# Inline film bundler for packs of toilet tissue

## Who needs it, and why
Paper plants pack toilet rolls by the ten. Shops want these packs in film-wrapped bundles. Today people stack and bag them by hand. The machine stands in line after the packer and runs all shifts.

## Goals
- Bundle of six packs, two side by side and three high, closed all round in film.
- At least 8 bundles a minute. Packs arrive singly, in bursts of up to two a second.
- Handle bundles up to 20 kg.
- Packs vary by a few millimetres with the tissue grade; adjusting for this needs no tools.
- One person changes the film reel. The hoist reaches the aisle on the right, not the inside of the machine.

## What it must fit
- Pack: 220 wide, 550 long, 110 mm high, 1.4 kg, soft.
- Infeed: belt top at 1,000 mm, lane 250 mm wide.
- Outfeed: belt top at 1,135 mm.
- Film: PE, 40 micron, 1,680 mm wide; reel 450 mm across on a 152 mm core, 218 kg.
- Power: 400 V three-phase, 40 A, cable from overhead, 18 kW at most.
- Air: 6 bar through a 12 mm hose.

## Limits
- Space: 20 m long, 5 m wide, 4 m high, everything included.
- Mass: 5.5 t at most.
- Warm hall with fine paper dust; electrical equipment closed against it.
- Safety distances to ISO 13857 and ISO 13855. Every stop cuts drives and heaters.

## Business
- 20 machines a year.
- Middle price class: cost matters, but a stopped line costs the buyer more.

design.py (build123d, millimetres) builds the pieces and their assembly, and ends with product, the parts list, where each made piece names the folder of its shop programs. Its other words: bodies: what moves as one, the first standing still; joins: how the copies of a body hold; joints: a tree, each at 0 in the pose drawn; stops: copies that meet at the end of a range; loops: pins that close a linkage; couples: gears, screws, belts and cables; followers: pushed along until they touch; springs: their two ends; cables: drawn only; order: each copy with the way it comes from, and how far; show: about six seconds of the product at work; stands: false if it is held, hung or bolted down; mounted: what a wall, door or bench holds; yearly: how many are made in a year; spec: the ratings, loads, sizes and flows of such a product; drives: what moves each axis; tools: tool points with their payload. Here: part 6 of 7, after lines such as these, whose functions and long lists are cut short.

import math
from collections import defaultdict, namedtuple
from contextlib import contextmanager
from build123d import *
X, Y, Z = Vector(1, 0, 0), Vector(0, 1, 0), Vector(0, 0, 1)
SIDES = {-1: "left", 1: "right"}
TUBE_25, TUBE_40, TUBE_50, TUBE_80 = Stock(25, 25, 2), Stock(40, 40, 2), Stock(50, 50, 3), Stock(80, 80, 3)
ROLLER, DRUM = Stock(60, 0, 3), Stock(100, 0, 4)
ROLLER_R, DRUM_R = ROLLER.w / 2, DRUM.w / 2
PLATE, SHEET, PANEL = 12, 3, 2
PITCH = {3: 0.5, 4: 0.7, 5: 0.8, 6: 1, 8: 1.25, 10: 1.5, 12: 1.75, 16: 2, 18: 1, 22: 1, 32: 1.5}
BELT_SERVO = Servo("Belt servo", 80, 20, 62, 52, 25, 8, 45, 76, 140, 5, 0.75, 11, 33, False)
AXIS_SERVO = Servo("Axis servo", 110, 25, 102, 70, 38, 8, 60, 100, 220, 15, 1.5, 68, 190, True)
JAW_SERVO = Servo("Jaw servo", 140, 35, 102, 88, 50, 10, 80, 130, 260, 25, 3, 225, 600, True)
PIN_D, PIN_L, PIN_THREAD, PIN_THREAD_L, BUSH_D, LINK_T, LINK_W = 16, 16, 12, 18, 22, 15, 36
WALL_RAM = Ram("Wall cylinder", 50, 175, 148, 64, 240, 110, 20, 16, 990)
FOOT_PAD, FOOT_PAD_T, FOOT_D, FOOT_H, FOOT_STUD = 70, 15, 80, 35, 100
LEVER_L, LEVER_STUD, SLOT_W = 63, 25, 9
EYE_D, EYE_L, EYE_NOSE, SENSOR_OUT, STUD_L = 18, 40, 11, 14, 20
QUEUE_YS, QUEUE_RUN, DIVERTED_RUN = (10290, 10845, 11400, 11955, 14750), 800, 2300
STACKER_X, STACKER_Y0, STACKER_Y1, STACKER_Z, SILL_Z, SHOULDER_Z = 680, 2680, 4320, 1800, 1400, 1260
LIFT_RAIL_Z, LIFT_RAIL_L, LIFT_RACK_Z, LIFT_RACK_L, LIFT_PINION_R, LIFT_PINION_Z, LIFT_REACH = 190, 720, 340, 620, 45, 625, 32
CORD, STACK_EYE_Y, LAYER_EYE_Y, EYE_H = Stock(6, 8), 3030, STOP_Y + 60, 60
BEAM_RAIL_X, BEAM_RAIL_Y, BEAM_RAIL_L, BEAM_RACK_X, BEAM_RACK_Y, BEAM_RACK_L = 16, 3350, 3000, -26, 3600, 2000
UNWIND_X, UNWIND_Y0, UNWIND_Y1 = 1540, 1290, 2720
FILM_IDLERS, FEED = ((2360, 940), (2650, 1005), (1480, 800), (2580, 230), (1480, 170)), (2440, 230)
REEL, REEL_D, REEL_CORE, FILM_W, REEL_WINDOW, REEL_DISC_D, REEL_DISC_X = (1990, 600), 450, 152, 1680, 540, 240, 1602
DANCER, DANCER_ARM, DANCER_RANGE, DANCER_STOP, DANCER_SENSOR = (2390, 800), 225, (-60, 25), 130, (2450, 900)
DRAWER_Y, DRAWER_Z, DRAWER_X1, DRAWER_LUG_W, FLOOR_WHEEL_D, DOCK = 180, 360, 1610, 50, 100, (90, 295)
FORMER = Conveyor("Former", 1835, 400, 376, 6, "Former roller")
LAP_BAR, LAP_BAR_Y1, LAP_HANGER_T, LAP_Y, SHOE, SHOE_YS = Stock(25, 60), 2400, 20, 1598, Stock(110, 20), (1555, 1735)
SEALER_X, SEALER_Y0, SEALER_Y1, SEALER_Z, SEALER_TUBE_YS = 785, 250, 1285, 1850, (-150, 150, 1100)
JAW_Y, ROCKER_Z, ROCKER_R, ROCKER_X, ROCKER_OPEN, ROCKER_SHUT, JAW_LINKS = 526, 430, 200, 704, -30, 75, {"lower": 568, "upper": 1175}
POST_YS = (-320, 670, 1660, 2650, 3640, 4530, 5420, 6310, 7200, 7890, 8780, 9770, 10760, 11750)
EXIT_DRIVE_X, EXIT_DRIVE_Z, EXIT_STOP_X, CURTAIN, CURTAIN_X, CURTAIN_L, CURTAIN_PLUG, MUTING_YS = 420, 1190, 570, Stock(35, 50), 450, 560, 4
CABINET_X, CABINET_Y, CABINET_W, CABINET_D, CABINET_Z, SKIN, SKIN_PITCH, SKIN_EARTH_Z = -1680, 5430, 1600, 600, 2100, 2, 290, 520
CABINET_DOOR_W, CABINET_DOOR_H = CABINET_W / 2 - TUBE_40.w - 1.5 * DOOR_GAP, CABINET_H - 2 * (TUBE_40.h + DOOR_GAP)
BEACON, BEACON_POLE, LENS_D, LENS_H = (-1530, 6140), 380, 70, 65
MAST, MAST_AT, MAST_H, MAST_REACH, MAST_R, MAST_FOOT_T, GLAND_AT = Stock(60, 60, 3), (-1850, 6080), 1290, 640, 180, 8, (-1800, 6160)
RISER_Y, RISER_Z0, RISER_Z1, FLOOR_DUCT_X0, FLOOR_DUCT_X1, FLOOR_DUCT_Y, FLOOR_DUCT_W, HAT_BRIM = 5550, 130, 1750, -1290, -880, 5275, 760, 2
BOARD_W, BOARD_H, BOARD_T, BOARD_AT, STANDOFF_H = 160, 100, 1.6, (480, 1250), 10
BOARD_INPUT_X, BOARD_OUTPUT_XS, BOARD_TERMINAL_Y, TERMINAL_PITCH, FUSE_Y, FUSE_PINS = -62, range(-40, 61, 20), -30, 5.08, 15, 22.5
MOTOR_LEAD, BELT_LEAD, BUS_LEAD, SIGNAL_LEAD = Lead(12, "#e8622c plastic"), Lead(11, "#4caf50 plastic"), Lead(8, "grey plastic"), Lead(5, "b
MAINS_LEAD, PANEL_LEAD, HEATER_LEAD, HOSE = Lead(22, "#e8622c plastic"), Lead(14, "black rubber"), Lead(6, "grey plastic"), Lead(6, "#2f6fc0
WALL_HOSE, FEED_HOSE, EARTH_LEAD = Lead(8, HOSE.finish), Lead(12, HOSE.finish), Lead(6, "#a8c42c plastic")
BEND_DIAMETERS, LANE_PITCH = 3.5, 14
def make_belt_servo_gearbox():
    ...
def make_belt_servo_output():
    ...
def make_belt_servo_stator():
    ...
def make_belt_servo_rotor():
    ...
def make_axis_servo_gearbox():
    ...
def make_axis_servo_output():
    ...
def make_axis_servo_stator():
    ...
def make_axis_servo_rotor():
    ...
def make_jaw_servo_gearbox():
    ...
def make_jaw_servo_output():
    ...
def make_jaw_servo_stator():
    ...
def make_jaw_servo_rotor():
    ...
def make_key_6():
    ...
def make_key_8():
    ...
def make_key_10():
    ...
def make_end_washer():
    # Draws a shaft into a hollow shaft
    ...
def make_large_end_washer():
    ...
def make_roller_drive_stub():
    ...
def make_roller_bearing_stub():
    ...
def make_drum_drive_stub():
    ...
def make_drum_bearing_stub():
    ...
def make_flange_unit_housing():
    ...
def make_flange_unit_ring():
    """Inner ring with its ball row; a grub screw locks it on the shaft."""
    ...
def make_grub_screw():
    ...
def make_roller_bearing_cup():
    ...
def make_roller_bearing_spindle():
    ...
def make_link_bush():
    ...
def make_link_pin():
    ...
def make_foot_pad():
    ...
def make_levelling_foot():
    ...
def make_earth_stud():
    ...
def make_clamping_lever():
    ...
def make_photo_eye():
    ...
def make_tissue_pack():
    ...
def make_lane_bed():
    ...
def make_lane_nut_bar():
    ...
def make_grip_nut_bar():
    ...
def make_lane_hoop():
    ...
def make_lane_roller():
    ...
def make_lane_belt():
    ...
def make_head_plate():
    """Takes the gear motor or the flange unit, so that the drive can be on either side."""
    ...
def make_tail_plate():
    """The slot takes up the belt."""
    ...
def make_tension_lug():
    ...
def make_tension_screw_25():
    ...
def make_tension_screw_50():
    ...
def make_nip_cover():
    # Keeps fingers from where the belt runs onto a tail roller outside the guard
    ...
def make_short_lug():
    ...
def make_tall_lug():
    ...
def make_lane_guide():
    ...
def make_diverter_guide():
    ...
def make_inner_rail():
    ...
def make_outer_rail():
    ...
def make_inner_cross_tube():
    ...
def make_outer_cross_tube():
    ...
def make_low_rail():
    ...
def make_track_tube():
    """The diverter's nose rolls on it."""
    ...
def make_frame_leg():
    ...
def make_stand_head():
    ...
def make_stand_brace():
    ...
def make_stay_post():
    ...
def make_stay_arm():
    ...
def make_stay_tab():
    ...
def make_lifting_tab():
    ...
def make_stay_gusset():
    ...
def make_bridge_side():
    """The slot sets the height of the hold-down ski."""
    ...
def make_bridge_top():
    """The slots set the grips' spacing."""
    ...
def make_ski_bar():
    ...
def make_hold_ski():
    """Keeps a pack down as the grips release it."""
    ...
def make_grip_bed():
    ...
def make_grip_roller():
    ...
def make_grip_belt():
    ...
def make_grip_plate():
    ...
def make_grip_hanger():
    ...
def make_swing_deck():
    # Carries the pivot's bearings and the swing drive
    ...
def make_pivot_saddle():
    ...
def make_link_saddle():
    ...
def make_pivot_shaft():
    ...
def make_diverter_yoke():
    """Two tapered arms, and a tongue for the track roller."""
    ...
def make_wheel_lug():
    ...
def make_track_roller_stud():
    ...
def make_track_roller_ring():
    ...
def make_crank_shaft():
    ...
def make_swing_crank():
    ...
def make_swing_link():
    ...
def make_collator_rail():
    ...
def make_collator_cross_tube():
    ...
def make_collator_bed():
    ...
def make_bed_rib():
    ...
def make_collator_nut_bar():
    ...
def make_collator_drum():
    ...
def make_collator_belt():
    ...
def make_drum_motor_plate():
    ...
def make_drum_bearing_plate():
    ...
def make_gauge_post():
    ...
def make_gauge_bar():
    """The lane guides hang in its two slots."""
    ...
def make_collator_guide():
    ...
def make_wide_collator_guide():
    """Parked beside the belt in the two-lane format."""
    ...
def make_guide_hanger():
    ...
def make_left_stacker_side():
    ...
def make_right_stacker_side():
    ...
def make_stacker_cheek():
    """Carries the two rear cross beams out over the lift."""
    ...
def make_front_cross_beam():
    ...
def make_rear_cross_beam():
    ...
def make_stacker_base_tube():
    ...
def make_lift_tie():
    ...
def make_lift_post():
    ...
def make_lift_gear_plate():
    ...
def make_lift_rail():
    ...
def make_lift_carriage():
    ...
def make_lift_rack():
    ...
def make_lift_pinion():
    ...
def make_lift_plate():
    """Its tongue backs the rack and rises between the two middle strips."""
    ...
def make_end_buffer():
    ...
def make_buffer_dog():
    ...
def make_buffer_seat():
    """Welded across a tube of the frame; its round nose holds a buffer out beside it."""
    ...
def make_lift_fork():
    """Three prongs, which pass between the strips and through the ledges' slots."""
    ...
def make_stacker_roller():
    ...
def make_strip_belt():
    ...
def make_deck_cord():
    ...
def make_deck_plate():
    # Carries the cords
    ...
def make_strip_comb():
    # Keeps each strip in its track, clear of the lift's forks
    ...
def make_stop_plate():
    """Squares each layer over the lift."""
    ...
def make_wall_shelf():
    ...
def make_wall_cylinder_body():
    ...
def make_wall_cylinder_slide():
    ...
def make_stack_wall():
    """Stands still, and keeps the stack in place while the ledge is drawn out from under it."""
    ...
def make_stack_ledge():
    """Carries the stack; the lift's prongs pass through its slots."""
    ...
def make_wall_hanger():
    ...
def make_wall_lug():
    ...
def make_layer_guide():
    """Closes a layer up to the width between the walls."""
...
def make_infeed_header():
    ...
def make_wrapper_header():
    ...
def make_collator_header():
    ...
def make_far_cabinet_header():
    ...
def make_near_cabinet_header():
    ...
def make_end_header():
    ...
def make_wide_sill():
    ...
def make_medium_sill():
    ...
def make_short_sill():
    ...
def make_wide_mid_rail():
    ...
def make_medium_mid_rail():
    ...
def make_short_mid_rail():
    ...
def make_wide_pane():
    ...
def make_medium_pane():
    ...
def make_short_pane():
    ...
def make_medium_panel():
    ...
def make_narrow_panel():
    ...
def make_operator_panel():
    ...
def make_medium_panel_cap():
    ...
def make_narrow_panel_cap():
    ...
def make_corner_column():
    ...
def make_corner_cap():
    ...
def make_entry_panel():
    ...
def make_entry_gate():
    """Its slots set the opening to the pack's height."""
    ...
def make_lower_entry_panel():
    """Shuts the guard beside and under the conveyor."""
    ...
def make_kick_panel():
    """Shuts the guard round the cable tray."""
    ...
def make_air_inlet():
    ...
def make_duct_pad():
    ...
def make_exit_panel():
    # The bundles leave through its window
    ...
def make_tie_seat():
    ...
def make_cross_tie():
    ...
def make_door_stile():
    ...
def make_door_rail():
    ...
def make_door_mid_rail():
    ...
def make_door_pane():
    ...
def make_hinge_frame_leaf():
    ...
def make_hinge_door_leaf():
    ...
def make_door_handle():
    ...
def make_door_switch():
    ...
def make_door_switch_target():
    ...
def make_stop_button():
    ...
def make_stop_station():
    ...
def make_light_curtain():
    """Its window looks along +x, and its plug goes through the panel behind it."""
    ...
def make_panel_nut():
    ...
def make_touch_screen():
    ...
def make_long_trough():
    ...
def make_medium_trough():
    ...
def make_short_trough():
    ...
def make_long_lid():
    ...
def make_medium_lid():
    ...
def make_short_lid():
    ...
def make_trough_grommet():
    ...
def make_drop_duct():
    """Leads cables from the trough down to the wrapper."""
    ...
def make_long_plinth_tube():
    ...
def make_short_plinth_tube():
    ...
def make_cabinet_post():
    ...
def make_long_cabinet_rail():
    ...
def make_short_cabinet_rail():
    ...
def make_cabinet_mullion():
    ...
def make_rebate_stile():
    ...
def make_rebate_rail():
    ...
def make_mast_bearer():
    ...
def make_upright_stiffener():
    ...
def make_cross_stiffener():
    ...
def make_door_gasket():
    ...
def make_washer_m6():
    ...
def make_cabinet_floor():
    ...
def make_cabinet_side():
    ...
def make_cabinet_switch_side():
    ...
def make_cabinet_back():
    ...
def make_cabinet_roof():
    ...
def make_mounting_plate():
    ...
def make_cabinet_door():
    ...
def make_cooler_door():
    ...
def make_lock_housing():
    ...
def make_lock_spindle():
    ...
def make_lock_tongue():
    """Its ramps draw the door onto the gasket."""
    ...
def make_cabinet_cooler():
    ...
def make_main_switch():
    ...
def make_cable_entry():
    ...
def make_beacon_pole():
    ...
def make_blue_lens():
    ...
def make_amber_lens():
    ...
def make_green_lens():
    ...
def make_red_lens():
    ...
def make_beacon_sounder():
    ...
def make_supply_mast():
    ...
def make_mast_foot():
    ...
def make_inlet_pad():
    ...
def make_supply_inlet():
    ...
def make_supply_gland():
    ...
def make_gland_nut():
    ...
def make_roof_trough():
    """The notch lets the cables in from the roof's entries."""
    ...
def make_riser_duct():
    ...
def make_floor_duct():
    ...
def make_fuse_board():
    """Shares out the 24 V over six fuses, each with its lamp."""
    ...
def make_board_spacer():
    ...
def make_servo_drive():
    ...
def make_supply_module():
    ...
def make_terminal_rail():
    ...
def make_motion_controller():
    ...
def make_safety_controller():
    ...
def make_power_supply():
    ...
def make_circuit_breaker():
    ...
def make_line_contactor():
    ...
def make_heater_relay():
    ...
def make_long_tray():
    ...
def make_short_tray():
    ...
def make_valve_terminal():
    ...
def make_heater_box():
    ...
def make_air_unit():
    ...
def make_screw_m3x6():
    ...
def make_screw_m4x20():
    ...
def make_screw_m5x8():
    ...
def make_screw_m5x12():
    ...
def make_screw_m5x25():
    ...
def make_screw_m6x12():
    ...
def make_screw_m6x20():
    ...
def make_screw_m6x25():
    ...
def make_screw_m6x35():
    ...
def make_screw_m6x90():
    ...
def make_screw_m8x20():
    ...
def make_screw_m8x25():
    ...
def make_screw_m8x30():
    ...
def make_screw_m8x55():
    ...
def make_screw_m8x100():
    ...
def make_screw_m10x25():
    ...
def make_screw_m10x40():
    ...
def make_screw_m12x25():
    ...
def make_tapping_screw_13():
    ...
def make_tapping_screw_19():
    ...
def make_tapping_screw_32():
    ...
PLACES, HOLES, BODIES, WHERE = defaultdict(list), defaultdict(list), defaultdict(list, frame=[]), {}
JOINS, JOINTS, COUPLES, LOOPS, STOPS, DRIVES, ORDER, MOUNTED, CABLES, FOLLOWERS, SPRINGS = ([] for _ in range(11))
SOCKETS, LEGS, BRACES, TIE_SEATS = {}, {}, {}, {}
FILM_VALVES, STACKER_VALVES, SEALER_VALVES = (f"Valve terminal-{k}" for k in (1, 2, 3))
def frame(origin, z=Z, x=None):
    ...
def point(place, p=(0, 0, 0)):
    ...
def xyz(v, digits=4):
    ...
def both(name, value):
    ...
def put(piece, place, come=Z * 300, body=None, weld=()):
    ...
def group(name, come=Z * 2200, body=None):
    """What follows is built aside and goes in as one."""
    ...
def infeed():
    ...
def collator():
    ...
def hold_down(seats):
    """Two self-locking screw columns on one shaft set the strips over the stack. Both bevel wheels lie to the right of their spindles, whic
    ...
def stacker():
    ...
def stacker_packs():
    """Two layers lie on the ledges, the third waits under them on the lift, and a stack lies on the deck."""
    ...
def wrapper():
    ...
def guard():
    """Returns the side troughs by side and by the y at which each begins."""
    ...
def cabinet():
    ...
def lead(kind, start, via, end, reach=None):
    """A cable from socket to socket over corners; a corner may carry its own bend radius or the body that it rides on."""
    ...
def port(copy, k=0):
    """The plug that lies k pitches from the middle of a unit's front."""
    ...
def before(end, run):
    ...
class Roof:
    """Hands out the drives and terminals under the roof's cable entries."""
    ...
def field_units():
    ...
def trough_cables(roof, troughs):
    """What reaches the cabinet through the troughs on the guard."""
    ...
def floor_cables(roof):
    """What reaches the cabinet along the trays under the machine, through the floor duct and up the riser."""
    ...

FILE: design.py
def machine_leads():
    """Sensors, heaters and air hoses, to the units on the side plates."""
    def to_port(kind, start, via, unit, k):
        end = port(unit, k)
        at = before(end, BEND_DIAMETERS * kind.d + 10)
        lead(kind, start, [*via, (at.X, at.Y, None)], end)

    for k, name in enumerate(("layer eye", "stack eye")):
        to_port(SIGNAL_LEAD, SOCKETS[name], [(None, 3700 - 500 * k, None), (None, None, 600)], STACKER_VALVES, 8 * k - 4)
    to_port(SIGNAL_LEAD, SOCKETS["flight sensor"], [(None, None, 560), (-STACKER_X - 45, None, None), (None, STACKER_Y1 - 200, None)], STACKER_VALVES, 5)
    to_port(SIGNAL_LEAD, SOCKETS["jaw eye"], [(None, None, 1100)], SEALER_VALVES, 5)
    above, duct_y, duct_z = SEALER_Z + 30, SEALER_Y1 + 8 + TUBE_50.w / 2, SEALER_Z - TUBE_50.h / 2

    def sealer_duct(k):
        return [(-100, duct_y + 8 * k, duct_z), (-SEALER_X - 60, None, None)]

    def under_unwinder(k):
        return [(None, FEED[0] - 100 - 8 * k, None), (None, None, 65), (-UNWIND_X - 123, None, None)]

    for n, end in enumerate(("front", "rear")):
        to_port(WALL_HOSE, SOCKETS[f"left ledge {end}"], [(None, None, SILL_Z - 10 * n), (-STACKER_X - 60 - 10 * n, None, None), (None, None, 620)], STACKER_VALVES, n - 3)
        to_port(WALL_HOSE, SOCKETS[f"right ledge {end}"], [(None, None, SILL_Z - 10 * n), (STACKER_X + 55 - 10 * n, None, None), (None, None, 60 + 10 * n), (-STACKER_X, None, None)], STACKER_VALVES, n - 1)
        to_port(HOSE, SOCKETS[f"lap sealer {end}"], [(None, LAP_Y - 60 - 10 * n, None), (None, None, duct_z), *sealer_duct(n)], SEALER_VALVES, n - 3)
        for s, hand in SIDES.items():
            to_port(HOSE, SOCKETS[f"{hand} tucker {end}"], [(None, None, above + 8 * n)], SEALER_VALVES, 1 + s + n)
            to_port(HOSE, SOCKETS[f"{hand} nip {end}"], under_unwinder(1 + s + n), FILM_VALVES, s + n)
    to_port(SIGNAL_LEAD, SOCKETS["left ledge switches"], [(-STACKER_X - 50, None, None), (None, None, 640)], STACKER_VALVES, 1)
    to_port(SIGNAL_LEAD, SOCKETS["right ledge switches"], [(STACKER_X + 35, None, None), (None, None, 50), (-STACKER_X, None, None)], STACKER_VALVES, 3)
    to_port(SIGNAL_LEAD, SOCKETS["lap sealer switches"], [(None, LAP_Y - 80, None), (None, None, duct_z), *sealer_duct(-2)], SEALER_VALVES, -1)
    for s, hand in SIDES.items():
        to_port(SIGNAL_LEAD, SOCKETS[f"{hand} tucker switches"], [(None, None, above + 16)], SEALER_VALVES, 1.5 + s)
        to_port(SIGNAL_LEAD, SOCKETS[f"{hand} nip switches"], under_unwinder(5 + s), FILM_VALVES, 0.5 + s)
    for k, (name, via) in enumerate((("reel eye", [(None, None, 820)]), ("dancer eye", [(None, None, 810)]), ("dancer sensor", [(None, DANCER[0] + 20, None), (None, None, 1010), (None, REEL[0], None), (-UNWIND_X - 50, None, None)]))):
        to_port(SIGNAL_LEAD, SOCKETS[name], via, FILM_VALVES, k - 4)
    to_port(HOSE, SOCKETS["frame dock"], [(None, None, 50), (-UNWIND_X - 100, None, None)], FILM_VALVES, 5)
    beside, outer = (None, REEL[0] + DRAWER_Y - 45, DRAWER_Z - 12, "reel drawer"), before(SOCKETS["left reel brake"], 31).X
    lead(HOSE, SOCKETS["drawer dock"], [beside, (outer, None, None, "reel drawer")], SOCKETS["left reel brake"])
    lead(HOSE, SOCKETS["drawer dock"], [], SOCKETS["right reel brake"])
    for k in (1, 2):
        lead(SIGNAL_LEAD, SOCKETS[f"muting eye {k}"], [(CURTAIN_X, None, SOCKETS["curtain receiver"][1].Z)], SOCKETS["curtain receiver"])
    to_port(WALL_HOSE, port("Air unit-1", -2), [(None, None, 75), (-UNWIND_X - 130, None, None)], FILM_VALVES, 3)
    to_port(FEED_HOSE, SOCKETS["air inlet"], [(None, POST_YS[0], None), (None, None, 60), (-SEALER_X - 154, None, None)], "Air unit-1", 2)
    to_port(FEED_HOSE, port("Air unit-1", 1), [(None, None, 830)], SEALER_VALVES, -4)
    to_port(FEED_HOSE, port("Air unit-1", -1), [(None, None, 60)], STACKER_VALVES, 2)
    to_port(HOSE, SOCKETS["hot air"], [(None, None, duct_z + 60, "lap sealer"), (-60, duct_y + 150, None), (-40, duct_y + 60, duct_z), *sealer_duct(2), (None, SEALER_Y1, 1100), (None, None, 800)], "Air unit-1", -1.5)
    to_port(SIGNAL_LEAD, port("Air unit-1"), [(None, None, 850)], SEALER_VALVES, 4)
    to_port(HEATER_LEAD, SOCKETS["air heater"], [(None, None, duct_z + 90, "lap sealer"), (-100, duct_y + 150, None), (-60, duct_y + 60, duct_z), *sealer_duct(-1)], "Heater box-1", -2)
    for name in ("unwinder earth", "guard earth"):
        lead(EARTH_LEAD, SOCKETS[name], [(None, None, 40), (-SEALER_X - 63, SEALER_Y1 - 150, None), (None, None, 300)], SOCKETS["sealer earth"])
    for s, hand in SIDES.items():
        loop = [(s * 380, None, None, "upper jaw"), (None, JAW_Y - 120, None, "upper jaw"), (None, None, 1400, "upper jaw"), (s * 520, None, None), (None, None, above + 24 + 4 * s)]
        to_port(HEATER_LEAD, SOCKETS[f"{hand} jaw heater"], loop, "Heater box-1", 1 + s)


def panel_wiring():
    """The supply from the mast to the main switch, and the wires between the cabinet's units."""
    front, switch, (x, y) = CABINET_X - 110, SOCKETS["main switch"], GLAND_AT
    beside = MAST_AT[0] + MAST.w / 2 + 16
    lead(MAINS_LEAD, SOCKETS["supply"], [(beside, None, None, MAST_R + 50), (None, None, CABINET_Z + 400), (x, y, CABINET_Z + 150), (None, None, CABINET_Z - 150), (switch[1].X, switch[1].Y - 87, 1750)], switch)

    def terminal(x):
        return "frame", point(WHERE["Fuse board-1"], (x, BOARD_TERMINAL_Y, BOARD_T)), -X

    def wire(kind, start, end, via=()):
        lead(kind, start, [(front, None, None), *via, (front, end[1].Y, end[1].Z)], end)

    lead(PANEL_LEAD, (switch[0], switch[1] - Z * 20, switch[2]), [(None, None, 1100), (front, port("Circuit breaker-1", -2)[1].Y, 900)], port("Circuit breaker-1", -2))
    for kind, a, j, b, k in ((PANEL_LEAD, "Circuit breaker-1", 2, "Line contactor-2", -1), (PANEL_LEAD, "Line contactor-2", 0, "Line contactor-1", 1), (PANEL_LEAD, "Line contactor-1", 0, "Supply module-1", -1),
                             (PANEL_LEAD, "Supply module-1", -2, "Servo drive-9", -1), (BUS_LEAD, "Circuit breaker-1", 1, "Power supply-1", 2), (SIGNAL_LEAD, "Motion controller-1", 0, "Servo drive-1", 1),
                             (SIGNAL_LEAD, "Safety controller-1", -2, "Line contactor-1", -1), (SIGNAL_LEAD, "Safety controller-1", -1, "Line contactor-2", 1),
                             (PANEL_LEAD, "Line contactor-1", 0, "Circuit breaker-1", 3), (BUS_LEAD, "Power supply-1", 0, "Supply module-1", 2), (BUS_LEAD, "Safety controller-1", 1, "Terminal rail-1", 4), (BUS_LEAD, "Motion controller-1", 8, "Terminal rail-1", -8),
                             *[(BUS_LEAD, f"Servo drive-{n}", 0, f"Servo drive-{n + 1}", -0.5) for n in range(1, 9)],
                             *[run for n in (1, 2, 3) for run in ((HEATER_LEAD, "Circuit breaker-1", 3.5 + n / 2, f"Heater relay-{n}", -1), (HEATER_LEAD, f"Heater relay-{n}", 1, "Terminal rail-1", 12 - n),
                                                                  (SIGNAL_LEAD, "Motion controller-1", 7 - n, f"Heater relay-{n}", 0))]):
        wire(kind, port(a, j), port(b, k))
    wire(BUS_LEAD, port("Power supply-1", -2), terminal(BOARD_INPUT_X))
    users = (("Motion controller-1", -8), ("Safety controller-1", 2), ("Terminal rail-1", -6), ("Terminal rail-1", -4), ("Terminal rail-1", -2), ("Terminal rail-1", 0))
    for x, user in zip(BOARD_OUTPUT_XS, users):
        wire(SIGNAL_LEAD, terminal(x), port(*user))
    lead(SIGNAL_LEAD, port("Motion controller-1", -6), [(front, None, None), (None, BEACON[1], 1950), (BEACON[0], None, None)], ("frame", Vector(*BEACON, CABINET_Z), -Z))
    wire(EARTH_LEAD, SOCKETS["cabinet earth"], port("Terminal rail-1", 12))
    lead(EARTH_LEAD, (switch[0], switch[1] + Z * 20, switch[2]), [(front, None, 2000), (None, port("Terminal rail-1", -12)[1].Y, None), (None, None, 1825)], port("Terminal rail-1", -12))
    for door in ("cabinet door", "cooler door"):
        lead(EARTH_LEAD, SOCKETS[f"{door} earth"], [(None, None, 300, door), (front, None, None), (None, None, 450), (None, SOCKETS["cabinet earth"][1].Y, None)], SOCKETS["cabinet earth"])
    for skin in ("cabinet back", "left cabinet side", "right cabinet side", "cabinet roof"):
        wire(EARTH_LEAD, SOCKETS[f"{skin} earth"], SOCKETS["cabinet earth"])
    hinge_y = CABINET_Y + CABINET_DOOR_W - 40
    lead(BUS_LEAD, SOCKETS["cooler"], [(None, hinge_y, None, "cooler door"), (None, None, 700, "cooler door"), (front, None, None), (None, None, 900), (None, port("Circuit breaker-1", -1)[1].Y, None)], port("Circuit breaker-1", -1))


def wiring(troughs):
    roof = Roof()
    trough_cables(roof, troughs)
    floor_cables(roof)
    machine_leads()
    panel_wiring()


wrapper()
with group("stacker module", Y * 600):
    stacker()
    stacker_packs()
with group("collator module", Y * 2600):
    hold_down(collator())
with group("infeed module", Y * 500):
    infeed()
SIDE_TROUGHS = guard()
field_units()
with group("control cabinet", -X * 500):
    cabinet()
MOUNTED.append(put("Floor duct", frame((FLOOR_DUCT_X0, FLOOR_DUCT_Y, 0), X), Z * 100))
wiring(SIDE_TROUGHS)


def copies(name, piece):
    return [place * piece for place in PLACES[name]]


if __name__ == "__main__":
    assembly = Compound(children=[
        *copies("Belt servo gearbox", make_belt_servo_gearbox()),  # Belt servo gearbox
        *copies("Belt servo output", make_belt_servo_output()),  # Belt servo output
        *copies("Belt servo stator", make_belt_servo_stator()),  # Belt servo stator
        *copies("Belt servo rotor", make_belt_servo_rotor()),  # Belt servo rotor
        *copies("Axis servo gearbox", make_axis_servo_gearbox()),  # Axis servo gearbox
        *copies("Axis servo output", make_axis_servo_output()),  # Axis servo output
        *copies("Axis servo stator", make_axis_servo_stator()),  # Axis servo stator
        *copies("Axis servo rotor", make_axis_servo_rotor()),  # Axis servo rotor
        *copies("Jaw servo gearbox", make_jaw_servo_gearbox()),  # Jaw servo gearbox
        *copies("Jaw servo output", make_jaw_servo_output()),  # Jaw servo output
        *copies("Jaw servo stator", make_jaw_servo_stator()),  # Jaw servo stator
        *copies("Jaw servo rotor", make_jaw_servo_rotor()),  # Jaw servo rotor
        *copies("Key 6", make_key_6()),  # Key 6
        *copies("Key 8", make_key_8()),  # Key 8
        *copies("Key 10", make_key_10()),  # Key 10
        *copies("End washer", make_end_washer()),  # End washer
        *copies("Large end washer", make_large_end_washer()),  # Large end washer
        *copies("Roller drive stub", make_roller_drive_stub()),  # Roller drive stub
        *copies("Roller bearing stub", make_roller_bearing_stub()),  # Roller bearing stub
        *copies("Drum drive stub", make_drum_drive_stub()),  # Drum drive stub
        *copies("Drum bearing stub", make_drum_bearing_stub()),  # Drum bearing stub
        *copies("Flange unit housing", make_flange_unit_housing()),  # Flange unit housing
        *copies("Flange unit ring", make_flange_unit_ring()),  # Flange unit ring
        *copies("Grub screw", make_grub_screw()),  # Grub screw
        *copies("Roller bearing cup", make_roller_bearing_cup()),  # Roller bearing cup
        *copies("Roller bearing spindle", make_roller_bearing_spindle()),  # Roller bearing spindle
        *copies("Link bush", make_link_bush()),  # Link bush
        *copies("Link pin", make_link_pin()),  # Link pin
        *copies("Foot pad", make_foot_pad()),  # Foot pad
        *copies("Levelling foot", make_levelling_foot()),  # Levelling foot
        *copies("Earth stud", make_earth_stud()),  # Earth stud
        *copies("Clamping lever", make_clamping_lever()),  # Clamping lever
        *copies("Photo eye", make_photo_eye()),  # Photo eye
        *copies("Tissue pack", make_tissue_pack()),  # Tissue pack
        *copies("Lane bed", make_lane_bed()),  # Lane bed
        *copies("Lane nut bar", make_lane_nut_bar()),  # Lane nut bar
        *copies("Grip nut bar", make_grip_nut_bar()),  # Grip nut bar
        *copies("Lane hoop", make_lane_hoop()),  # Lane hoop
        *copies("Lane roller", make_lane_roller()),  # Lane roller
        *copies("Lane belt", make_lane_belt()),  # Lane belt
        *copies("Head plate", make_head_plate()),  # Head plate
        *copies("Tail plate", make_tail_plate()),  # Tail plate
        *copies("Tension lug", make_tension_lug()),  # Tension lug
        *copies("Tension screw 25", make_tension_screw_25()),  # Tension screw 25
        *copies("Tension screw 50", make_tension_screw_50()),  # Tension screw 50
        *copies("Nip cover", make_nip_cover()),  # Nip cover
        *copies("Short lug", make_short_lug()),  # Short lug
        *copies("Tall lug", make_tall_lug()),  # Tall lug
        *copies("Lane guide", make_lane_guide()),  # Lane guide
        *copies("Diverter guide", make_diverter_guide()),  # Diverter guide
        *copies("Inner rail", make_inner_rail()),  # Inner rail
        *copies("Outer rail", make_outer_rail()),  # Outer rail
        *copies("Inner cross tube", make_inner_cross_tube()),  # Inner cross tube
        *copies("Outer cross tube", make_outer_cross_tube()),  # Outer cross tube
        *copies("Low rail", make_low_rail()),  # Low rail
        *copies("Track tube", make_track_tube()),  # Track tube
        *copies("Frame leg", make_frame_leg()),  # Frame leg
        *copies("Stand head", make_stand_head()),  # Stand head
        *copies("Stand brace", make_stand_brace()),  # Stand brace
        *copies("Stay post", make_stay_post()),  # Stay post
        *copies("Stay arm", make_stay_arm()),  # Stay arm
        *copies("Stay tab", make_stay_tab()),  # Stay tab
        *copies("Lifting tab", make_lifting_tab()),  # Lifting tab
        *copies("Stay gusset", make_stay_gusset()),  # Stay gusset
        *copies("Bridge side", make_bridge_side()),  # Bridge side
        *copies("Bridge top", make_bridge_top()),  # Bridge top
        *copies("Ski bar", make_ski_bar()),  # Ski bar
        *copies("Hold ski", make_hold_ski()),  # Hold ski
        *copies("Grip bed", make_grip_bed()),  # Grip bed
        *copies("Grip roller", make_grip_roller()),  # Grip roller
        *copies("Grip belt", make_grip_belt()),  # Grip belt
        *copies("Grip plate", make_grip_plate()),  # Grip plate
        *copies("Grip hanger", make_grip_hanger()),  # Grip hanger
        *copies("Swing deck", make_swing_deck()),  # Swing deck
        *copies("Pivot saddle", make_pivot_saddle()),  # Pivot saddle
        *copies("Link saddle", make_link_saddle()),  # Link saddle
        *copies("Pivot shaft", make_pivot_shaft()),  # Pivot shaft
        *copies("Diverter yoke", make_diverter_yoke()),  # Diverter yoke
        *copies("Wheel lug", make_wheel_lug()),  # Wheel lug
        *copies("Track roller stud", make_track_roller_stud()),  # Track roller stud
        *copies("Track roller ring", make_track_roller_ring()),  # Track roller ring
        *copies("Crank shaft", make_crank_shaft()),  # Crank shaft
        *copies("Swing crank", make_swing_crank()),  # Swing crank
        *copies("Swing link", make_swing_link()),  # Swing link
        *copies("Collator rail", make_collator_rail()),  # Collator rail
        *copies("Collator cross tube", make_collator_cross_tube()),  # Collator cross tube
        *copies("Collator bed", make_collator_bed()),  # Collator bed
        *copies("Bed rib", make_bed_rib()),  # Bed rib
        *copies("Collator nut bar", make_collator_nut_bar()),  # Collator nut bar
        *copies("Collator drum", make_collator_drum()),  # Collator drum

        *copies("Collator belt", make_collator_belt()),  # Collator belt
        *copies("Drum motor plate", make_drum_motor_plate()),  # Drum motor plate
        *copies("Drum bearing plate", make_drum_bearing_plate()),  # Drum bearing plate
        *copies("Gauge post", make_gauge_post()),  # Gauge post
        *copies("Gauge bar", make_gauge_bar()),  # Gauge bar
        *copies("Collator guide", make_collator_guide()),  # Collator guide
        *copies("Wide collator guide", make_wide_collator_guide()),  # Wide collator guide
        *copies("Guide hanger", make_guide_hanger()),  # Guide hanger
        *copies("Left stacker side", make_left_stacker_side()),  # Left stacker side
        *copies("Right stacker side", make_right_stacker_side()),  # Right stacker side
        *copies("Stacker cheek", make_stacker_cheek()),  # Stacker cheek
        *copies("Front cross beam", make_front_cross_beam()),  # Front cross beam
        *copies("Rear cross beam", make_rear_cross_beam()),  # Rear cross beam
        *copies("Stacker base tube", make_stacker_base_tube()),  # Stacker base tube
        *copies("Lift tie", make_lift_tie()),  # Lift tie
        *copies("Lift post", make_lift_post()),  # Lift post
        *copies("Lift gear plate", make_lift_gear_plate()),  # Lift gear plate
        *copies("Lift rail", make_lift_rail()),  # Lift rail
        *copies("Lift carriage", make_lift_carriage()),  # Lift carriage
        *copies("Lift rack", make_lift_rack()),  # Lift rack
        *copies("Lift pinion", make_lift_pinion()),  # Lift pinion
        *copies("Lift plate", make_lift_plate()),  # Lift plate
        *copies("End buffer", make_end_buffer()),  # End buffer
        *copies("Buffer dog", make_buffer_dog()),  # Buffer dog
        *copies("Buffer seat", make_buffer_seat()),  # Buffer seat
        *copies("Lift fork", make_lift_fork()),  # Lift fork
        *copies("Stacker roller", make_stacker_roller()),  # Stacker roller
        *copies("Strip belt", make_strip_belt()),  # Strip belt
        *copies("Deck cord", make_deck_cord()),  # Deck cord
        *copies("Deck plate", make_deck_plate()),  # Deck plate
        *copies("Strip comb", make_strip_comb()),  # Strip comb
        *copies("Stop plate", make_stop_plate()),  # Stop plate
        *copies("Wall shelf", make_wall_shelf()),  # Wall shelf
        *copies("Wall cylinder body", make_wall_cylinder_body()),  # Wall cylinder body
        *copies("Wall cylinder slide", make_wall_cylinder_slide()),  # Wall cylinder slide
        *copies("Stack wall", make_stack_wall()),  # Stack wall
        *copies("Stack ledge", make_stack_ledge()),  # Stack ledge
        *copies("Wall hanger", make_wall_hanger()),  # Wall hanger
        *copies("Wall lug", make_wall_lug()),  # Wall lug
        *copies("Layer guide", make_layer_guide()),  # Layer guide
        *copies("Wall pad", make_wall_pad()),  # Wall pad
        *copies("Deck carrier", make_deck_carrier()),  # Deck carrier
        *copies("Deck slat", make_deck_slat()),  # Deck slat
        *copies("Edge slat", make_edge_slat()),  # Edge slat
        *copies("Guide shelf", make_guide_shelf()),  # Guide shelf
        *copies("Deck guide", make_deck_guide()),  # Deck guide
        *copies("Guide arm", make_guide_arm()),  # Guide arm
        *copies("Carriage pad", make_carriage_pad()),  # Carriage pad
        *copies("Pusher gear plate", make_pusher_gear_plate()),  # Pusher gear plate
        *copies("Pinion hood", make_pinion_hood()),  # Pinion hood
        *copies("Pusher beam", make_pusher_beam()),  # Pusher beam
        *copies("Beam nose cap", make_beam_nose_cap()),  # Beam nose cap
        *copies("Beam tail cap", make_beam_tail_cap()),  # Beam tail cap
        *copies("Pusher rail", make_pusher_rail()),  # Pusher rail
        *copies("Pusher rack", make_pusher_rack()),  # Pusher rack
        *copies("Pusher pinion", make_pusher_pinion()),  # Pusher pinion
        *copies("Pusher foot", make_pusher_foot()),  # Pusher foot
        *copies("Pusher web", make_pusher_web()),  # Pusher web
        *copies("Pusher plate", make_pusher_plate()),  # Pusher plate
        *copies("Jack seat", make_jack_seat()),  # Jack seat
        *copies("Jack column", make_jack_column()),  # Jack column
        *copies("Jack spindle", make_jack_spindle()),  # Jack spindle
        *copies("Jack sleeve", make_jack_sleeve()),  # Jack sleeve
        *copies("Jack slider", make_jack_slider()),  # Jack slider
        *copies("Jack shaft", make_jack_shaft()),  # Jack shaft
        *copies("Jack knob", make_jack_knob()),  # Jack knob
        *copies("Hold arm", make_hold_arm()),  # Hold arm
        *copies("Hold strip", make_hold_strip()),  # Hold strip
        *copies("Left unwinder side", make_left_unwinder_side()),  # Left unwinder side
        *copies("Right unwinder side", make_right_unwinder_side()),  # Right unwinder side
        *copies("Unwinder cross tube", make_unwinder_cross_tube()),  # Unwinder cross tube
        *copies("Wing bearer", make_wing_bearer()),  # Wing bearer
        *copies("Wing arm", make_wing_arm()),  # Wing arm
        *copies("Wing post", make_wing_post()),  # Wing post
        *copies("Wing knee", make_wing_knee()),  # Wing knee
        *copies("Wing tab", make_wing_tab()),  # Wing tab
        *copies("Film roller", make_film_roller()),  # Film roller
        *copies("Dancer roller", make_dancer_roller()),  # Dancer roller
        *copies("Dancer link", make_dancer_link()),  # Dancer link
        *copies("Feed drum", make_feed_drum()),  # Feed drum
        *copies("Nip tube", make_nip_tube()),  # Nip tube
        *copies("Nip sleeve", make_nip_sleeve()),  # Nip sleeve
        *copies("Nip bearing cup", make_nip_bearing_cup()),  # Nip bearing cup
        *copies("Nip bearing spindle", make_nip_bearing_spindle()),  # Nip bearing spindle
        *copies("Nip block", make_nip_block()),  # Nip block
        *copies("Reel shaft", make_reel_shaft()),  # Reel shaft
        *copies("Reel stub", make_reel_stub()),  # Reel stub
        *copies("Reel end disc", make_reel_end_disc()),  # Reel end disc
        *copies("Reel cone", make_reel_cone()),  # Reel cone
        *copies("Film reel", make_film_reel()),  # Film reel
        *copies("Reel bridge", make_reel_bridge()),  # Reel bridge
        *copies("Reel disc", make_reel_disc()),  # Reel disc
        *copies("Reel brake", make_reel_brake()),  # Reel brake
        *copies("Chuck housing", make_chuck_housing()),  # Chuck housing
        *copies("Chuck head", make_chuck_head()),  # Chuck head
        *copies("Chuck ring", make_chuck_ring()),  # Chuck ring
        *copies("Floor wheel stud", make_floor_wheel_stud()),  # Floor wheel stud
        *copies("Floor wheel ring", make_floor_wheel_ring()),  # Floor wheel ring
        *copies("Dock coupling", make_dock_coupling()),  # Dock coupling
        *copies("Distance sensor", make_distance_sensor()),  # Distance sensor
        *copies("Sensor lug", make_sensor_lug()),  # Sensor lug
        *copies("Drawer beam", make_drawer_beam()),  # Drawer beam
        *copies("Drawer lug", make_drawer_lug()),  # Drawer lug
        *copies("Drawer front", make_drawer_front()),  # Drawer front
        *copies("Former bed", make_former_bed()),  # Former bed
        *copies("Discharge bed", make_discharge_bed()),  # Discharge bed
        *copies("Former nut bar", make_former_nut_bar()),  # Former nut bar
        *copies("Discharge nut bar", make_discharge_nut_bar()),  # Discharge nut bar
        *copies("Exit roller", make_exit_roller()),  # Exit roller
        *copies("Former roller", make_former_roller()),  # Former roller
        *copies("Head spacer", make_head_spacer()),  # Head spacer
        *copies("Former belt", make_former_belt()),  # Former belt
        *copies("Discharge belt", make_discharge_belt()),  # Discharge belt
        *copies("Muting plate", make_muting_plate()),  # Muting plate
        *copies("Left wing", make_left_wing()),  # Left wing
        *copies("Right wing", make_right_wing()),  # Right wing
        *copies("Turning bar", make_turning_bar()),  # Turning bar
        *copies("Wing apron", make_wing_apron()),  # Wing apron
        *copies("Left former side", make_left_former_side()),  # Left former side
        *copies("Right former side", make_right_former_side()),  # Right former side
        *copies("Left former top", make_left_former_top()),  # Left former top
        *copies("Right former top", make_right_former_top()),  # Right former top
        *copies("Left entry cheek", make_left_entry_cheek()),  # Left entry cheek
        *copies("Right entry cheek", make_right_entry_cheek()),  # Right entry cheek
        *copies("Former block", make_former_block()),  # Former block
        *copies("Former leg", make_former_leg()),  # Former leg
        *copies("Entry tongue", make_entry_tongue()),  # Entry tongue
        *copies("Tongue bar", make_tongue_bar()),  # Tongue bar
        *copies("Cheek bracket", make_cheek_bracket()),  # Cheek bracket
        *copies("Backing strip", make_backing_strip()),  # Backing strip
        *copies("Backing clamp", make_backing_clamp()),  # Backing clamp
        *copies("Backing web", make_backing_web()),  # Backing web
        *copies("Left horn", make_left_horn()),  # Left horn
        *copies("Right horn", make_right_horn()),  # Right horn
        *copies("Horn screw", make_horn_screw()),  # Horn screw
        *copies("Lap bar", make_lap_bar()),  # Lap bar
        *copies("Lap hanger", make_lap_hanger()),  # Lap hanger
        *copies("Lap cylinder body", make_lap_cylinder_body()),  # Lap cylinder body
        *copies("Lap cylinder slide", make_lap_cylinder_slide()),  # Lap cylinder slide
        *copies("Lap shoe", make_lap_shoe()),  # Lap shoe
        *copies("Heater bracket", make_heater_bracket()),  # Heater bracket
        *copies("Lap roller", make_lap_roller()),  # Lap roller
        *copies("Seam roller", make_seam_roller()),  # Seam roller
        *copies("Lap axle", make_lap_axle()),  # Lap axle
        *copies("Lap arm", make_lap_arm()),  # Lap arm
        *copies("Air heater", make_air_heater()),  # Air heater
        *copies("Left sealer side", make_left_sealer_side()),  # Left sealer side
        *copies("Right sealer side", make_right_sealer_side()),  # Right sealer side
        *copies("Sealer cross tube", make_sealer_cross_tube()),  # Sealer cross tube
        *copies("Sealer duct", make_sealer_duct()),  # Sealer duct
        *copies("Column bar", make_column_bar()),  # Column bar
        *copies("Grip bridge", make_grip_bridge()),  # Grip bridge
        *copies("Tucker bracket", make_tucker_bracket()),  # Tucker bracket
        *copies("Tucker cylinder body", make_tucker_cylinder_body()),  # Tucker cylinder body
        *copies("Tucker cylinder slide", make_tucker_cylinder_slide()),  # Tucker cylinder slide
        *copies("Tucker blade", make_tucker_blade()),  # Tucker blade
        *copies("Rocker tube", make_rocker_tube()),  # Rocker tube
        *copies("Rocker drive stub", make_rocker_drive_stub()),  # Rocker drive stub
        *copies("Rocker bearing stub", make_rocker_bearing_stub()),  # Rocker bearing stub
        *copies("Rocker lever", make_rocker_lever()),  # Rocker lever
        *copies("Lower jaw link", make_lower_jaw_link()),  # Lower jaw link
        *copies("Upper jaw link", make_upper_jaw_link()),  # Upper jaw link
        *copies("Jaw column", make_jaw_column()),  # Jaw column
        *copies("Ball bush block", make_ball_bush_block()),  # Ball bush block
        *copies("Lower crosshead", make_lower_crosshead()),  # Lower crosshead
        *copies("Upper crosshead", make_upper_crosshead()),  # Upper crosshead
        *copies("Lower seal bar", make_lower_seal_bar()),  # Lower seal bar
        *copies("Upper seal bar", make_upper_seal_bar()),  # Upper seal bar
        *copies("Heat barrier", make_heat_barrier()),  # Heat barrier
        *copies("Knife", make_knife()),  # Knife
        *copies("Knife rail", make_knife_rail()),  # Knife rail
        *copies("Seal pad", make_seal_pad()),  # Seal pad
        *copies("Jaw spring", make_jaw_spring()),  # Jaw spring
        *copies("Spring pin", make_spring_pin()),  # Spring pin
        *copies("Jaw heater", make_jaw_heater()),  # Jaw heater
        *copies("Guard post", make_guard_post()),  # Guard post
        *copies("Guard leg", make_guard_leg()),  # Guard leg
        *copies("Guard sole", make_guard_sole()),  # Guard sole
        *copies("Infeed header", make_infeed_header()),  # Infeed header
        *copies("Wrapper header", make_wrapper_header()),  # Wrapper header
        *copies("Collator header", make_collator_header()),  # Collator header
        *copies("Far cabinet header", make_far_cabinet_header()),  # Far cabinet header
        *copies("Near cabinet header", make_near_cabinet_header()),  # Near cabinet header
        *copies("End header", make_end_header()),  # End header
        *copies("Wide sill", make_wide_sill()),  # Wide sill
        *copies("Medium sill", make_medium_sill()),  # Medium sill
        *copies("Short sill", make_short_sill()),  # Short sill
        *copies("Wide mid rail", make_wide_mid_rail()),  # Wide mid rail
        *copies("Medium mid rail", make_medium_mid_rail()),  # Medium mid rail
        *copies("Short mid rail", make_short_mid_rail()),  # Short mid rail
        *copies("Wide pane", make_wide_pane()),  # Wide pane
        *copies("Medium pane", make_medium_pane()),  # Medium pane
        *copies("Short pane", make_short_pane()),  # Short pane
        *copies("Medium panel", make_medium_panel()),  # Medium panel
        *copies("Narrow panel", make_narrow_panel()),  # Narrow panel
        *copies("Operator panel", make_operator_panel()),  # Operator panel
        *copies("Medium panel cap", make_medium_panel_cap()),  # Medium panel cap
        *copies("Narrow panel cap", make_narrow_panel_cap()),  # Narrow panel cap
        *copies("Corner column", make_corner_column()),  # Corner column
        *copies("Corner cap", make_corner_cap()),  # Corner cap
        *copies("Entry panel", make_entry_panel()),  # Entry panel
        *copies("Entry gate", make_entry_gate()),  # Entry gate
        *copies("Lower entry panel", make_lower_entry_panel()),  # Lower entry panel
        *copies("Kick panel", make_kick_panel()),  # Kick panel
        *copies("Air inlet", make_air_inlet()),  # Air inlet
        *copies("Duct pad", make_duct_pad()),  # Duct pad
        *copies("Exit panel", make_exit_panel()),  # Exit panel
        *copies("Tie seat", make_tie_seat()),  # Tie seat
        *copies("Cross tie", make_cross_tie()),  # Cross tie
        *copies("Door stile", make_door_stile()),  # Door stile
        *copies("Door rail", make_door_rail()),  # Door rail
        *copies("Door mid rail", make_door_mid_rail()),  # Door mid rail
        *copies("Door pane", make_door_pane()),  # Door pane
        *copies("Hinge frame leaf", make_hinge_frame_leaf()),  # Hinge frame leaf
        *copies("Hinge door leaf", make_hinge_door_leaf()),  # Hinge door leaf
        *copies("Door handle", make_door_handle()),  # Door handle
        *copies("Door switch", make_door_switch()),  # Door switch
        *copies("Door switch target", make_door_switch_target()),  # Door switch target
        *copies("Stop button", make_stop_button()),  # Stop button
        *copies("Stop station", make_stop_station()),  # Stop station
        *copies("Light curtain", make_light_curtain()),  # Light curtain
        *copies("Panel nut", make_panel_nut()),  # Panel nut
        *copies("Touch screen", make_touch_screen()),  # Touch screen
        *copies("Long trough", make_long_trough()),  # Long trough
        *copies("Medium trough", make_medium_trough()),  # Medium trough
        *copies("Short trough", make_short_trough()),  # Short trough
        *copies("Long lid", make_long_lid()),  # Long lid
        *copies("Medium lid", make_medium_lid()),  # Medium lid
        *copies("Short lid", make_short_lid()),  # Short lid
        *copies("Trough grommet", make_trough_grommet()),  # Trough grommet
        *copies("Drop duct", make_drop_duct()),  # Drop duct
        *copies("Long plinth tube", make_long_plinth_tube()),  # Long plinth tube
        *copies("Short plinth tube", make_short_plinth_tube()),  # Short plinth tube
        *copies("Cabinet post", make_cabinet_post()),  # Cabinet post
        *copies("Long cabinet rail", make_long_cabinet_rail()),  # Long cabinet rail
        *copies("Short cabinet rail", make_short_cabinet_rail()),  # Short cabinet rail
        *copies("Cabinet mullion", make_cabinet_mullion()),  # Cabinet mullion
        *copies("Rebate stile", make_rebate_stile()),  # Rebate stile
        *copies("Rebate rail", make_rebate_rail()),  # Rebate rail
        *copies("Mast bearer", make_mast_bearer()),  # Mast bearer
        *copies("Upright stiffener", make_upright_stiffener()),  # Upright stiffener
        *copies("Cross stiffener", make_cross_stiffener()),  # Cross stiffener
        *copies("Door gasket", make_door_gasket()),  # Door gasket
        *copies("Washer M6", make_washer_m6()),  # Washer M6
        *copies("Cabinet floor", make_cabinet_floor()),  # Cabinet floor
        *copies("Cabinet side", make_cabinet_side()),  # Cabinet side
        *copies("Cabinet switch side", make_cabinet_switch_side()),  # Cabinet switch side
        *copies("Cabinet back", make_cabinet_back()),  # Cabinet back
        *copies("Cabinet roof", make_cabinet_roof()),  # Cabinet roof
        *copies("Mounting plate", make_mounting_plate()),  # Mounting plate
        *copies("Cabinet door", make_cabinet_door()),  # Cabinet door
        *copies("Cooler door", make_cooler_door()),  # Cooler door
        *copies("Lock housing", make_lock_housing()),  # Lock housing
        *copies("Lock spindle", make_lock_spindle()),  # Lock spindle
        *copies("Lock tongue", make_lock_tongue()),  # Lock tongue
        *copies("Cabinet cooler", make_cabinet_cooler()),  # Cabinet cooler
        *copies("Main switch", make_main_switch()),  # Main switch
        *copies("Cable entry", make_cable_entry()),  # Cable entry
        *copies("Beacon pole", make_beacon_pole()),  # Beacon pole
        *copies("Blue lens", make_blue_lens()),  # Blue lens
        *copies("Amber lens", make_amber_lens()),  # Amber lens
        *copies("Green lens", make_green_lens()),  # Green lens
        *copies("Red lens", make_red_lens()),  # Red lens
        *copies("Beacon sounder", make_beacon_sounder()),  # Beacon sounder
        *copies("Supply mast", make_supply_mast()),  # Supply mast
        *copies("Mast foot", make_mast_foot()),  # Mast foot
        *copies("Inlet pad", make_inlet_pad()),  # Inlet pad
        *copies("Supply inlet", make_supply_inlet()),  # Supply inlet
        *copies("Supply gland", make_supply_gland()),  # Supply gland
        *copies("Gland nut", make_gland_nut()),  # Gland nut
        *copies("Roof trough", make_roof_trough()),  # Roof trough
        *copies("Riser duct", make_riser_duct()),  # Riser duct
        *copies("Floor duct", make_floor_duct()),  # Floor duct
        *copies("Fuse board", make_fuse_board()),  # Fuse board
        *copies("Board spacer", make_board_spacer()),  # Board spacer
        *copies("Servo drive", make_servo_drive()),  # Servo drive
        *copies("Supply module", make_supply_module()),  # Supply module
        *copies("Terminal rail", make_terminal_rail()),  # Terminal rail
        *copies("Motion controller", make_motion_controller()),  # Motion controller
        *copies("Safety controller", make_safety_controller()),  # Safety controller
        *copies("Power supply", make_power_supply()),  # Power supply
        *copies("Circuit breaker", make_circuit_breaker()),  # Circuit breaker
        *copies("Line contactor", make_line_contactor()),  # Line contactor
        *copies("Heater relay", make_heater_relay()),  # Heater relay
        *copies("Long tray", make_long_tray()),  # Long tray
        *copies("Short tray", make_short_tray()),  # Short tray
        *copies("Valve terminal", make_valve_terminal()),  # Valve terminal
        *copies("Heater box", make_heater_box()),  # Heater box
        *copies("Air unit", make_air_unit()),  # Air unit
        *copies("Screw M3x6", make_screw_m3x6()),  # Screw M3x6
        *copies("Screw M4x20", make_screw_m4x20()),  # Screw M4x20
        *copies("Screw M5x8", make_screw_m5x8()),  # Screw M5x8
        *copies("Screw M5x12", make_screw_m5x12()),  # Screw M5x12
        *copies("Screw M5x25", make_screw_m5x25()),  # Screw M5x25
        *copies("Screw M6x12", make_screw_m6x12()),  # Screw M6x12
        *copies("Screw M6x20", make_screw_m6x20()),  # Screw M6x20
        *copies("Screw M6x25", make_screw_m6x25()),  # Screw M6x25
        *copies("Screw M6x35", make_screw_m6x35()),  # Screw M6x35
        *copies("Screw M6x90", make_screw_m6x90()),  # Screw M6x90
        *copies("Screw M8x20", make_screw_m8x20()),  # Screw M8x20
        *copies("Screw M8x25", make_screw_m8x25()),  # Screw M8x25
        *copies("Screw M8x30", make_screw_m8x30()),  # Screw M8x30
        *copies("Screw M8x55", make_screw_m8x55()),  # Screw M8x55
        *copies("Screw M8x100", make_screw_m8x100()),  # Screw M8x100
        *copies("Screw M10x25", make_screw_m10x25()),  # Screw M10x25
        *copies("Screw M10x40", make_screw_m10x40()),  # Screw M10x40
        *copies("Screw M12x25", make_screw_m12x25()),  # Screw M12x25
        *copies("Tapping screw 13", make_tapping_screw_13()),  # Tapping screw 13
        *copies("Tapping screw 19", make_tapping_screw_19()),  # Tapping screw 19
        *copies("Tapping screw 32", make_tapping_screw_32()),  # Tapping screw 32
    ])

STEEL, S355, MILD_SHEET, GALVANISED = "mild steel S235", "structural steel S355", "steel DC01", "galvanised steel DX51D"
STAINLESS, ALUMINIUM, ACETAL, BRASS = "stainless steel 304", "aluminium 6061-T6", "acetal (POM)", "brass C360"
BLADE_STEEL, SHAFTING, POLYCARBONATE, LAMINATE = "stainless steel 420", "hardened shaft steel", "PC", "FR4"
GREY, PALE, DARK, BLACK, WHITE, CREAM = "#a9aaa8 paint", "#c6c8ca paint", "#4b4c4e paint", "#1d1d1f paint", "#e8e7e2 paint", "#d9d8c4 paint"
SLATE, RED, BRIGHT, ZINC, ANODISED, BLACKENED = "#5a707e paint", "#c8323c paint", "stainless steel", "zinc steel", "anodised aluminium", "blackened steel"
LIGHT_SHEET, PTFE, CABINET_GREY = "aluminium 5052-H32", "PTFE", "#b9bcc0 paint"
RELEASE = "#3c3e44 paint"  # a PTFE coat, to which hot film does not stick
UCFL = "two-bolt flange ball bearing, series 205, bore 25, M12 bolts on 99"
ROLLER_END = "roller end ball bearing 6004-2RS in a ribbed press-in cup for tube {0.w} x {0.wall}, spindle tapped M10"
TRACK_ROLLER = "stud-type track roller bearing 40 x 20, M12"
GUIDEWAY = f"linear guideway size 25 with wipers, rail cut to {LIFT_RAIL_L} for the lift and to {BEAM_RAIL_L} for the pusher"
RACK_SET = "rack and pinion set, module 2, rack {} long, keyed pinion shaft of {} teeth"
FLOOR_WHEEL = "stud-type PU wheel 100 x 20 on ball bearings, M12"
CHUCK = "flanged safety chuck on ball bearings for a square of 30, sliding ring with detent, shaft end 25"
HINGE = "weld-on steel hinge 16 x 100 with a stop at 90 degrees"
LOCK = "quarter-turn cabinet lock with square drive and detent, M22 x 1"
BEACON_SET = "signal tower 70 on a pole, four LED lamps and a sounder, 24 V 6 W"
JACK = "self-locking lead screw column Tr20 x 4 with bevel gearbox 1:1, travel 175"


def made(name, material, finish):
    return {"folder": name.lower().replace(" ", "_"), "material": material, "finish": finish}


def bought(sold_as, material, finish, grams, *threads):
    return {"bought": sold_as, "material": material, "finish": finish, "grams": grams, "threads": list(threads)}


def male(d, z0, z1):
    return {"male": True, "d": d, "pitch": PITCH[d], "from": [0, 0, z0], "to": [0, 0, z1]}


def gear_motor(servo, finish, grams):
    brake = ", holding brake" if servo.brake else ""
    return bought(f"right-angle planetary gearbox {servo.ratio}:1 with servo motor 400 V {servo.kw} kW 3000 rpm, hollow shaft {servo.bore}, absolute encoder{brake}, IP65", "steel and aluminium", finish, grams)


def cylinder(size, finish, grams):
    cushions = "air cushions for 3.5 J and " if size is WALL_RAM else ""
    return bought(f"guided three-rod air cylinder {size.bore} x {size.stroke} with {cushions}reed switches, {size.newtons} N at 6 bar", "aluminium and steel", finish, grams)


def with_threads(name, entry):
    """A bought piece lists its tapped holes."""
    tapped = [{"male": False, "d": h.d, "pitch": h.pitch, "from": h.at, "to": xyz(Vector(h.at) + Vector(h.way) * h.depth)} for h in HOLES[name] if h.pitch]
    return {**entry, "threads": entry["threads"] + tapped} if "threads" in entry else entry


def running(beat):
    """The infeed runs all the time."""
    turn = 360 * beat
    return {"diverted pack": -beat * DIVERTED_RUN // 7, "infeed belt": turn, "metering belt": turn, "diverter belt": turn, "left metering grip": turn, "right metering grip": -turn, "collator belt": turn / 2, "layer transfer": turn}


def wrapping(run):
    """Cords, film and belts carry the stack that far."""
    def turn(r):
        return round(math.degrees(run / r))

    belts = turn(ROLLER_R + FORMER.belt_t)
    return {**both("stack", run), "deck cords": -turn(ROLLER_R + CORD.h), "film feed": -turn(DRUM_R), "reel": turn(REEL_D / 2), "former belt": -belts, "discharge belt": -belts,
            "left tube grip": -belts, "right tube grip": belts}


MADE = {
    (STAINLESS, BRIGHT): ["End washer", "Large end washer", "Lane bed", "Lane nut bar", "Grip nut bar", "Lane guide", "Diverter guide", "Grip bed", "Collator bed",
        "Collator nut bar", "Collator guide", "Wide collator guide", "Guide hanger", "Deck plate", "Stack wall", "Wall pad", "Deck carrier", "Deck slat", "Edge slat",
        "Deck guide", "Guide arm", "Pusher foot", "Pusher web", "Pusher plate", "Jack shaft", "Hold arm", "Hold strip", "Wing tab", "Former bed", "Discharge bed",
        "Former nut bar", "Discharge nut bar", "Left wing", "Right wing", "Heater bracket", "Tucker blade", "Nip cover", "Bed rib", "Stack ledge", "Wall hanger",
        "Layer guide", "Turning bar", "Wing apron", "Entry tongue", "Lap arm"],
    (S355, ZINC): ["Roller drive stub", "Roller bearing stub"],
    (S355, "bright steel"): ["Drum drive stub", "Drum bearing stub", "Reel stub"],
    (STEEL, GREY): ["Foot pad", "Head plate", "Tail plate", "Short lug", "Tall lug", "Inner rail", "Outer rail", "Outer cross tube", "Stand head", "Bridge top",
        "Pivot saddle", "Link saddle", "Left stacker side", "Right stacker side", "Stacker cheek", "Rear cross beam", "Wall shelf", "Guide shelf", "Carriage pad",
        "Unwinder cross tube", "Wing bearer", "Wing arm", "Reel bridge", "Lap hanger", "Left sealer side", "Right sealer side", "Sealer cross tube", "Column bar",
        "Grip bridge", "Tucker bracket", "Tension lug", "Wall lug", "Muting plate", "Lifting tab", "Buffer seat"],
    (STEEL, PALE): ["Lane hoop", "Track tube", "Collator cross tube", "Front cross beam", "Sealer duct", "Cross tie"],
    (STEEL, ZINC): ["Lane roller", "Grip roller", "Swing link", "Stacker roller", "Exit roller", "Lower jaw link", "Upper jaw link", "Duct pad",
        "Drop duct", "Supply mast", "Mast foot", "Inlet pad", "Nip block", "Former roller", "Knife rail"],
    (STEEL, DARK): ["Inner cross tube", "Low rail", "Frame leg", "Stand brace", "Stay post", "Stay arm", "Stay tab", "Bridge side", "Grip plate", "Grip hanger",
        "Swing deck", "Swing crank", "Collator rail", "Drum motor plate", "Drum bearing plate", "Gauge post", "Stacker base tube", "Lift tie", "Lift post",
        "Lift gear plate", "Pusher gear plate", "Jack seat", "Left unwinder side", "Right unwinder side", "Wing post", "Dancer link", "Rocker tube", "Rocker lever",
        "Long plinth tube", "Short plinth tube", "Wing knee", "Sensor lug", "Drawer beam", "Drawer lug", "Drawer front", "Tongue bar"],
    (STEEL, BLACK): ["Stay gusset", "Hold ski", "Stop plate", "Pinion hood", "Guard leg", "Guard sole", "Wide mid rail", "Medium mid rail", "Short mid rail",
        "Door mid rail"],
    (ALUMINIUM, ANODISED): ["Ski bar", "Gauge bar", "Lift plate", "Lift fork", "Strip comb", "Beam nose cap", "Beam tail cap", "Reel cone", "Lap bar",
        "Lower crosshead", "Upper crosshead", "Lower seal bar", "Buffer dog"],
    (S355, GREY): ["Pivot shaft"],
    (STEEL, WHITE): ["Diverter yoke", "Wheel lug", "Backing clamp", "Backing web"],
    (S355, DARK): ["Crank shaft", "Rocker drive stub", "Rocker bearing stub"],
    (STEEL, "bright steel"): ["Collator drum", "Feed drum", "Reel shaft", "Nip tube", "Reel end disc", "Film roller", "Dancer roller"],
    (ALUMINIUM, "aluminium"): ["Pusher beam", "Head spacer"],
    (S355, BLACKENED): ["Reel disc", "Seam roller"],
    (STAINLESS, WHITE): ["Left former side", "Right former side", "Left former top", "Right former top", "Left entry cheek", "Right entry cheek", "Former block",
        "Former leg", "Cheek bracket"],
    (ACETAL, "white plastic"): ["Left horn", "Right horn"],
    (ALUMINIUM, DARK): ["Lap shoe"],
    (BRASS, "brass"): ["Lap roller", "Lap axle"],
    (SHAFTING, "ground steel"): ["Jaw column"],
    (PTFE, "white plastic"): ["Heat barrier"],
    (BLADE_STEEL, "ground steel"): ["Knife"],
    (STEEL, CREAM): ["Guard post", "Infeed header", "Wrapper header", "Collator header", "Far cabinet header", "Near cabinet header", "End header", "Wide sill",
        "Medium sill", "Short sill", "Tie seat", "Door stile", "Door rail"],
    (POLYCARBONATE, "clear"): ["Wide pane", "Medium pane", "Short pane", "Door pane"],
    (MILD_SHEET, CREAM): ["Medium panel", "Narrow panel", "Operator panel", "Medium panel cap", "Narrow panel cap", "Corner column", "Corner cap", "Entry panel",
        "Lower entry panel", "Exit panel", "Kick panel", "Entry gate"],
    (LIGHT_SHEET, "aluminium"): ["Long trough", "Medium trough", "Short trough", "Long lid", "Medium lid", "Short lid", "Mounting plate", "Roof trough", "Long tray",
        "Short tray"],
    (STEEL, SLATE): ["Cabinet post", "Long cabinet rail", "Short cabinet rail", "Cabinet mullion", "Rebate stile", "Rebate rail", "Mast bearer"],
    (STEEL, CABINET_GREY): ["Upright stiffener", "Cross stiffener"],
    (MILD_SHEET, SLATE): ["Cabinet floor", "Cabinet roof"],
    (MILD_SHEET, CABINET_GREY): ["Cabinet side", "Cabinet switch side", "Cabinet back", "Cabinet door", "Cooler door"],
    (GALVANISED, ZINC): ["Riser duct"],
    (MILD_SHEET, DARK): ["Floor duct"],
    (LAMINATE, "green plastic"): ["Fuse board"],
    (ALUMINIUM, RELEASE): ["Backing strip", "Upper seal bar"],
}
BOUGHT = {
    "Belt servo gearbox": gear_motor(BELT_SERVO, "aluminium", 2400),
    "Belt servo output": gear_motor(BELT_SERVO, "bright steel", 900),
    "Belt servo stator": gear_motor(BELT_SERVO, BLACK, 2100),
    "Belt servo rotor": gear_motor(BELT_SERVO, "bright steel", 800),
    "Axis servo gearbox": gear_motor(AXIS_SERVO, "aluminium", 5800),
    "Axis servo output": gear_motor(AXIS_SERVO, "bright steel", 1800),
    "Axis servo stator": gear_motor(AXIS_SERVO, GREY, 5000),
    "Axis servo rotor": gear_motor(AXIS_SERVO, "bright steel", 2000),

    "Jaw servo gearbox": gear_motor(JAW_SERVO, "aluminium", 13000),
    "Jaw servo output": gear_motor(JAW_SERVO, "bright steel", 3100),
    "Jaw servo stator": gear_motor(JAW_SERVO, GREY, 10000),
    "Jaw servo rotor": gear_motor(JAW_SERVO, "bright steel", 4500),
    "Key 6": bought("parallel key DIN6885 A 6 x 6 x 32, steel C45", "steel C45", "bright steel", 9),
    "Key 8": bought("parallel key DIN6885 A 8 x 7 x 50, steel C45", "steel C45", "bright steel", 21),
    "Key 10": bought("parallel key DIN6885 A 10 x 8 x 80, steel C45", "steel C45", "bright steel", 49),
    "Flange unit housing": bought(UCFL, "cast iron", DARK, 535),
    "Flange unit ring": bought(UCFL, "bearing steel 100Cr6", "bright steel", 86),
    "Grub screw": {"bought": "ISO4026 M6x6"},
    "Tension screw 25": {"bought": "ISO4017 M6x25"},
    "Tension screw 50": {"bought": "ISO4017 M6x50"},
    "Roller bearing cup": bought(ROLLER_END.format(ROLLER), "PA6", "black plastic", 75),
    "Roller bearing spindle": bought(ROLLER_END.format(ROLLER), "bearing steel 100Cr6", "bright steel", 95),
    "Link bush": bought("sintered bronze bush 16 x 22 x 15", "sintered bronze", "bronze", 19),
    "Link pin": bought("shoulder screw 16 x 16, M12, with locking patch", "alloy steel", BLACKENED, 70, male(PIN_THREAD, 0, -PIN_THREAD_L)),
    "Levelling foot": bought("steel machine foot, rigid, stud M16 x 100, plate 80 with a hole of 11", "zinc steel", "zinc steel", 246, male(16, FOOT_H, FOOT_H + FOOT_STUD)),
    "Earth stud": bought("earth weld stud M8 with two nuts and ring lugs", "steel", "bright steel", 20),
    "Clamping lever": bought("red clamp handle 63 with stud M8 x 25", "zinc", RED, 83, male(8, 0, -LEVER_STUD)),
    "Photo eye": bought("diffuse photoelectric sensor M18 x 1, 24 V 0.5 W, M12 plug", "brass", "nickel", 60, male(EYE_D, 0, -EYE_NOSE)),
    "Tissue pack": {**bought("pack of ten tissue rolls in film, 550 x 220 x 110", "paper", "#f0907a plastic", 1400), "prop": True},
    "Lane belt": bought("endless PU conveyor belt 226 x 2, 6496 inside", "rubber", "#4a4f5c rubber", 3200),
    "Grip belt": bought("endless sponge-faced grip belt 76 x 15, 1183 inside", "rubber", "black rubber", 800),
    "Track roller stud": bought(TRACK_ROLLER, "bearing steel 100Cr6", "bright steel", 70, male(12, 0, -PLATE)),
    "Track roller ring": bought(TRACK_ROLLER, "bearing steel 100Cr6", "bright steel", 150),
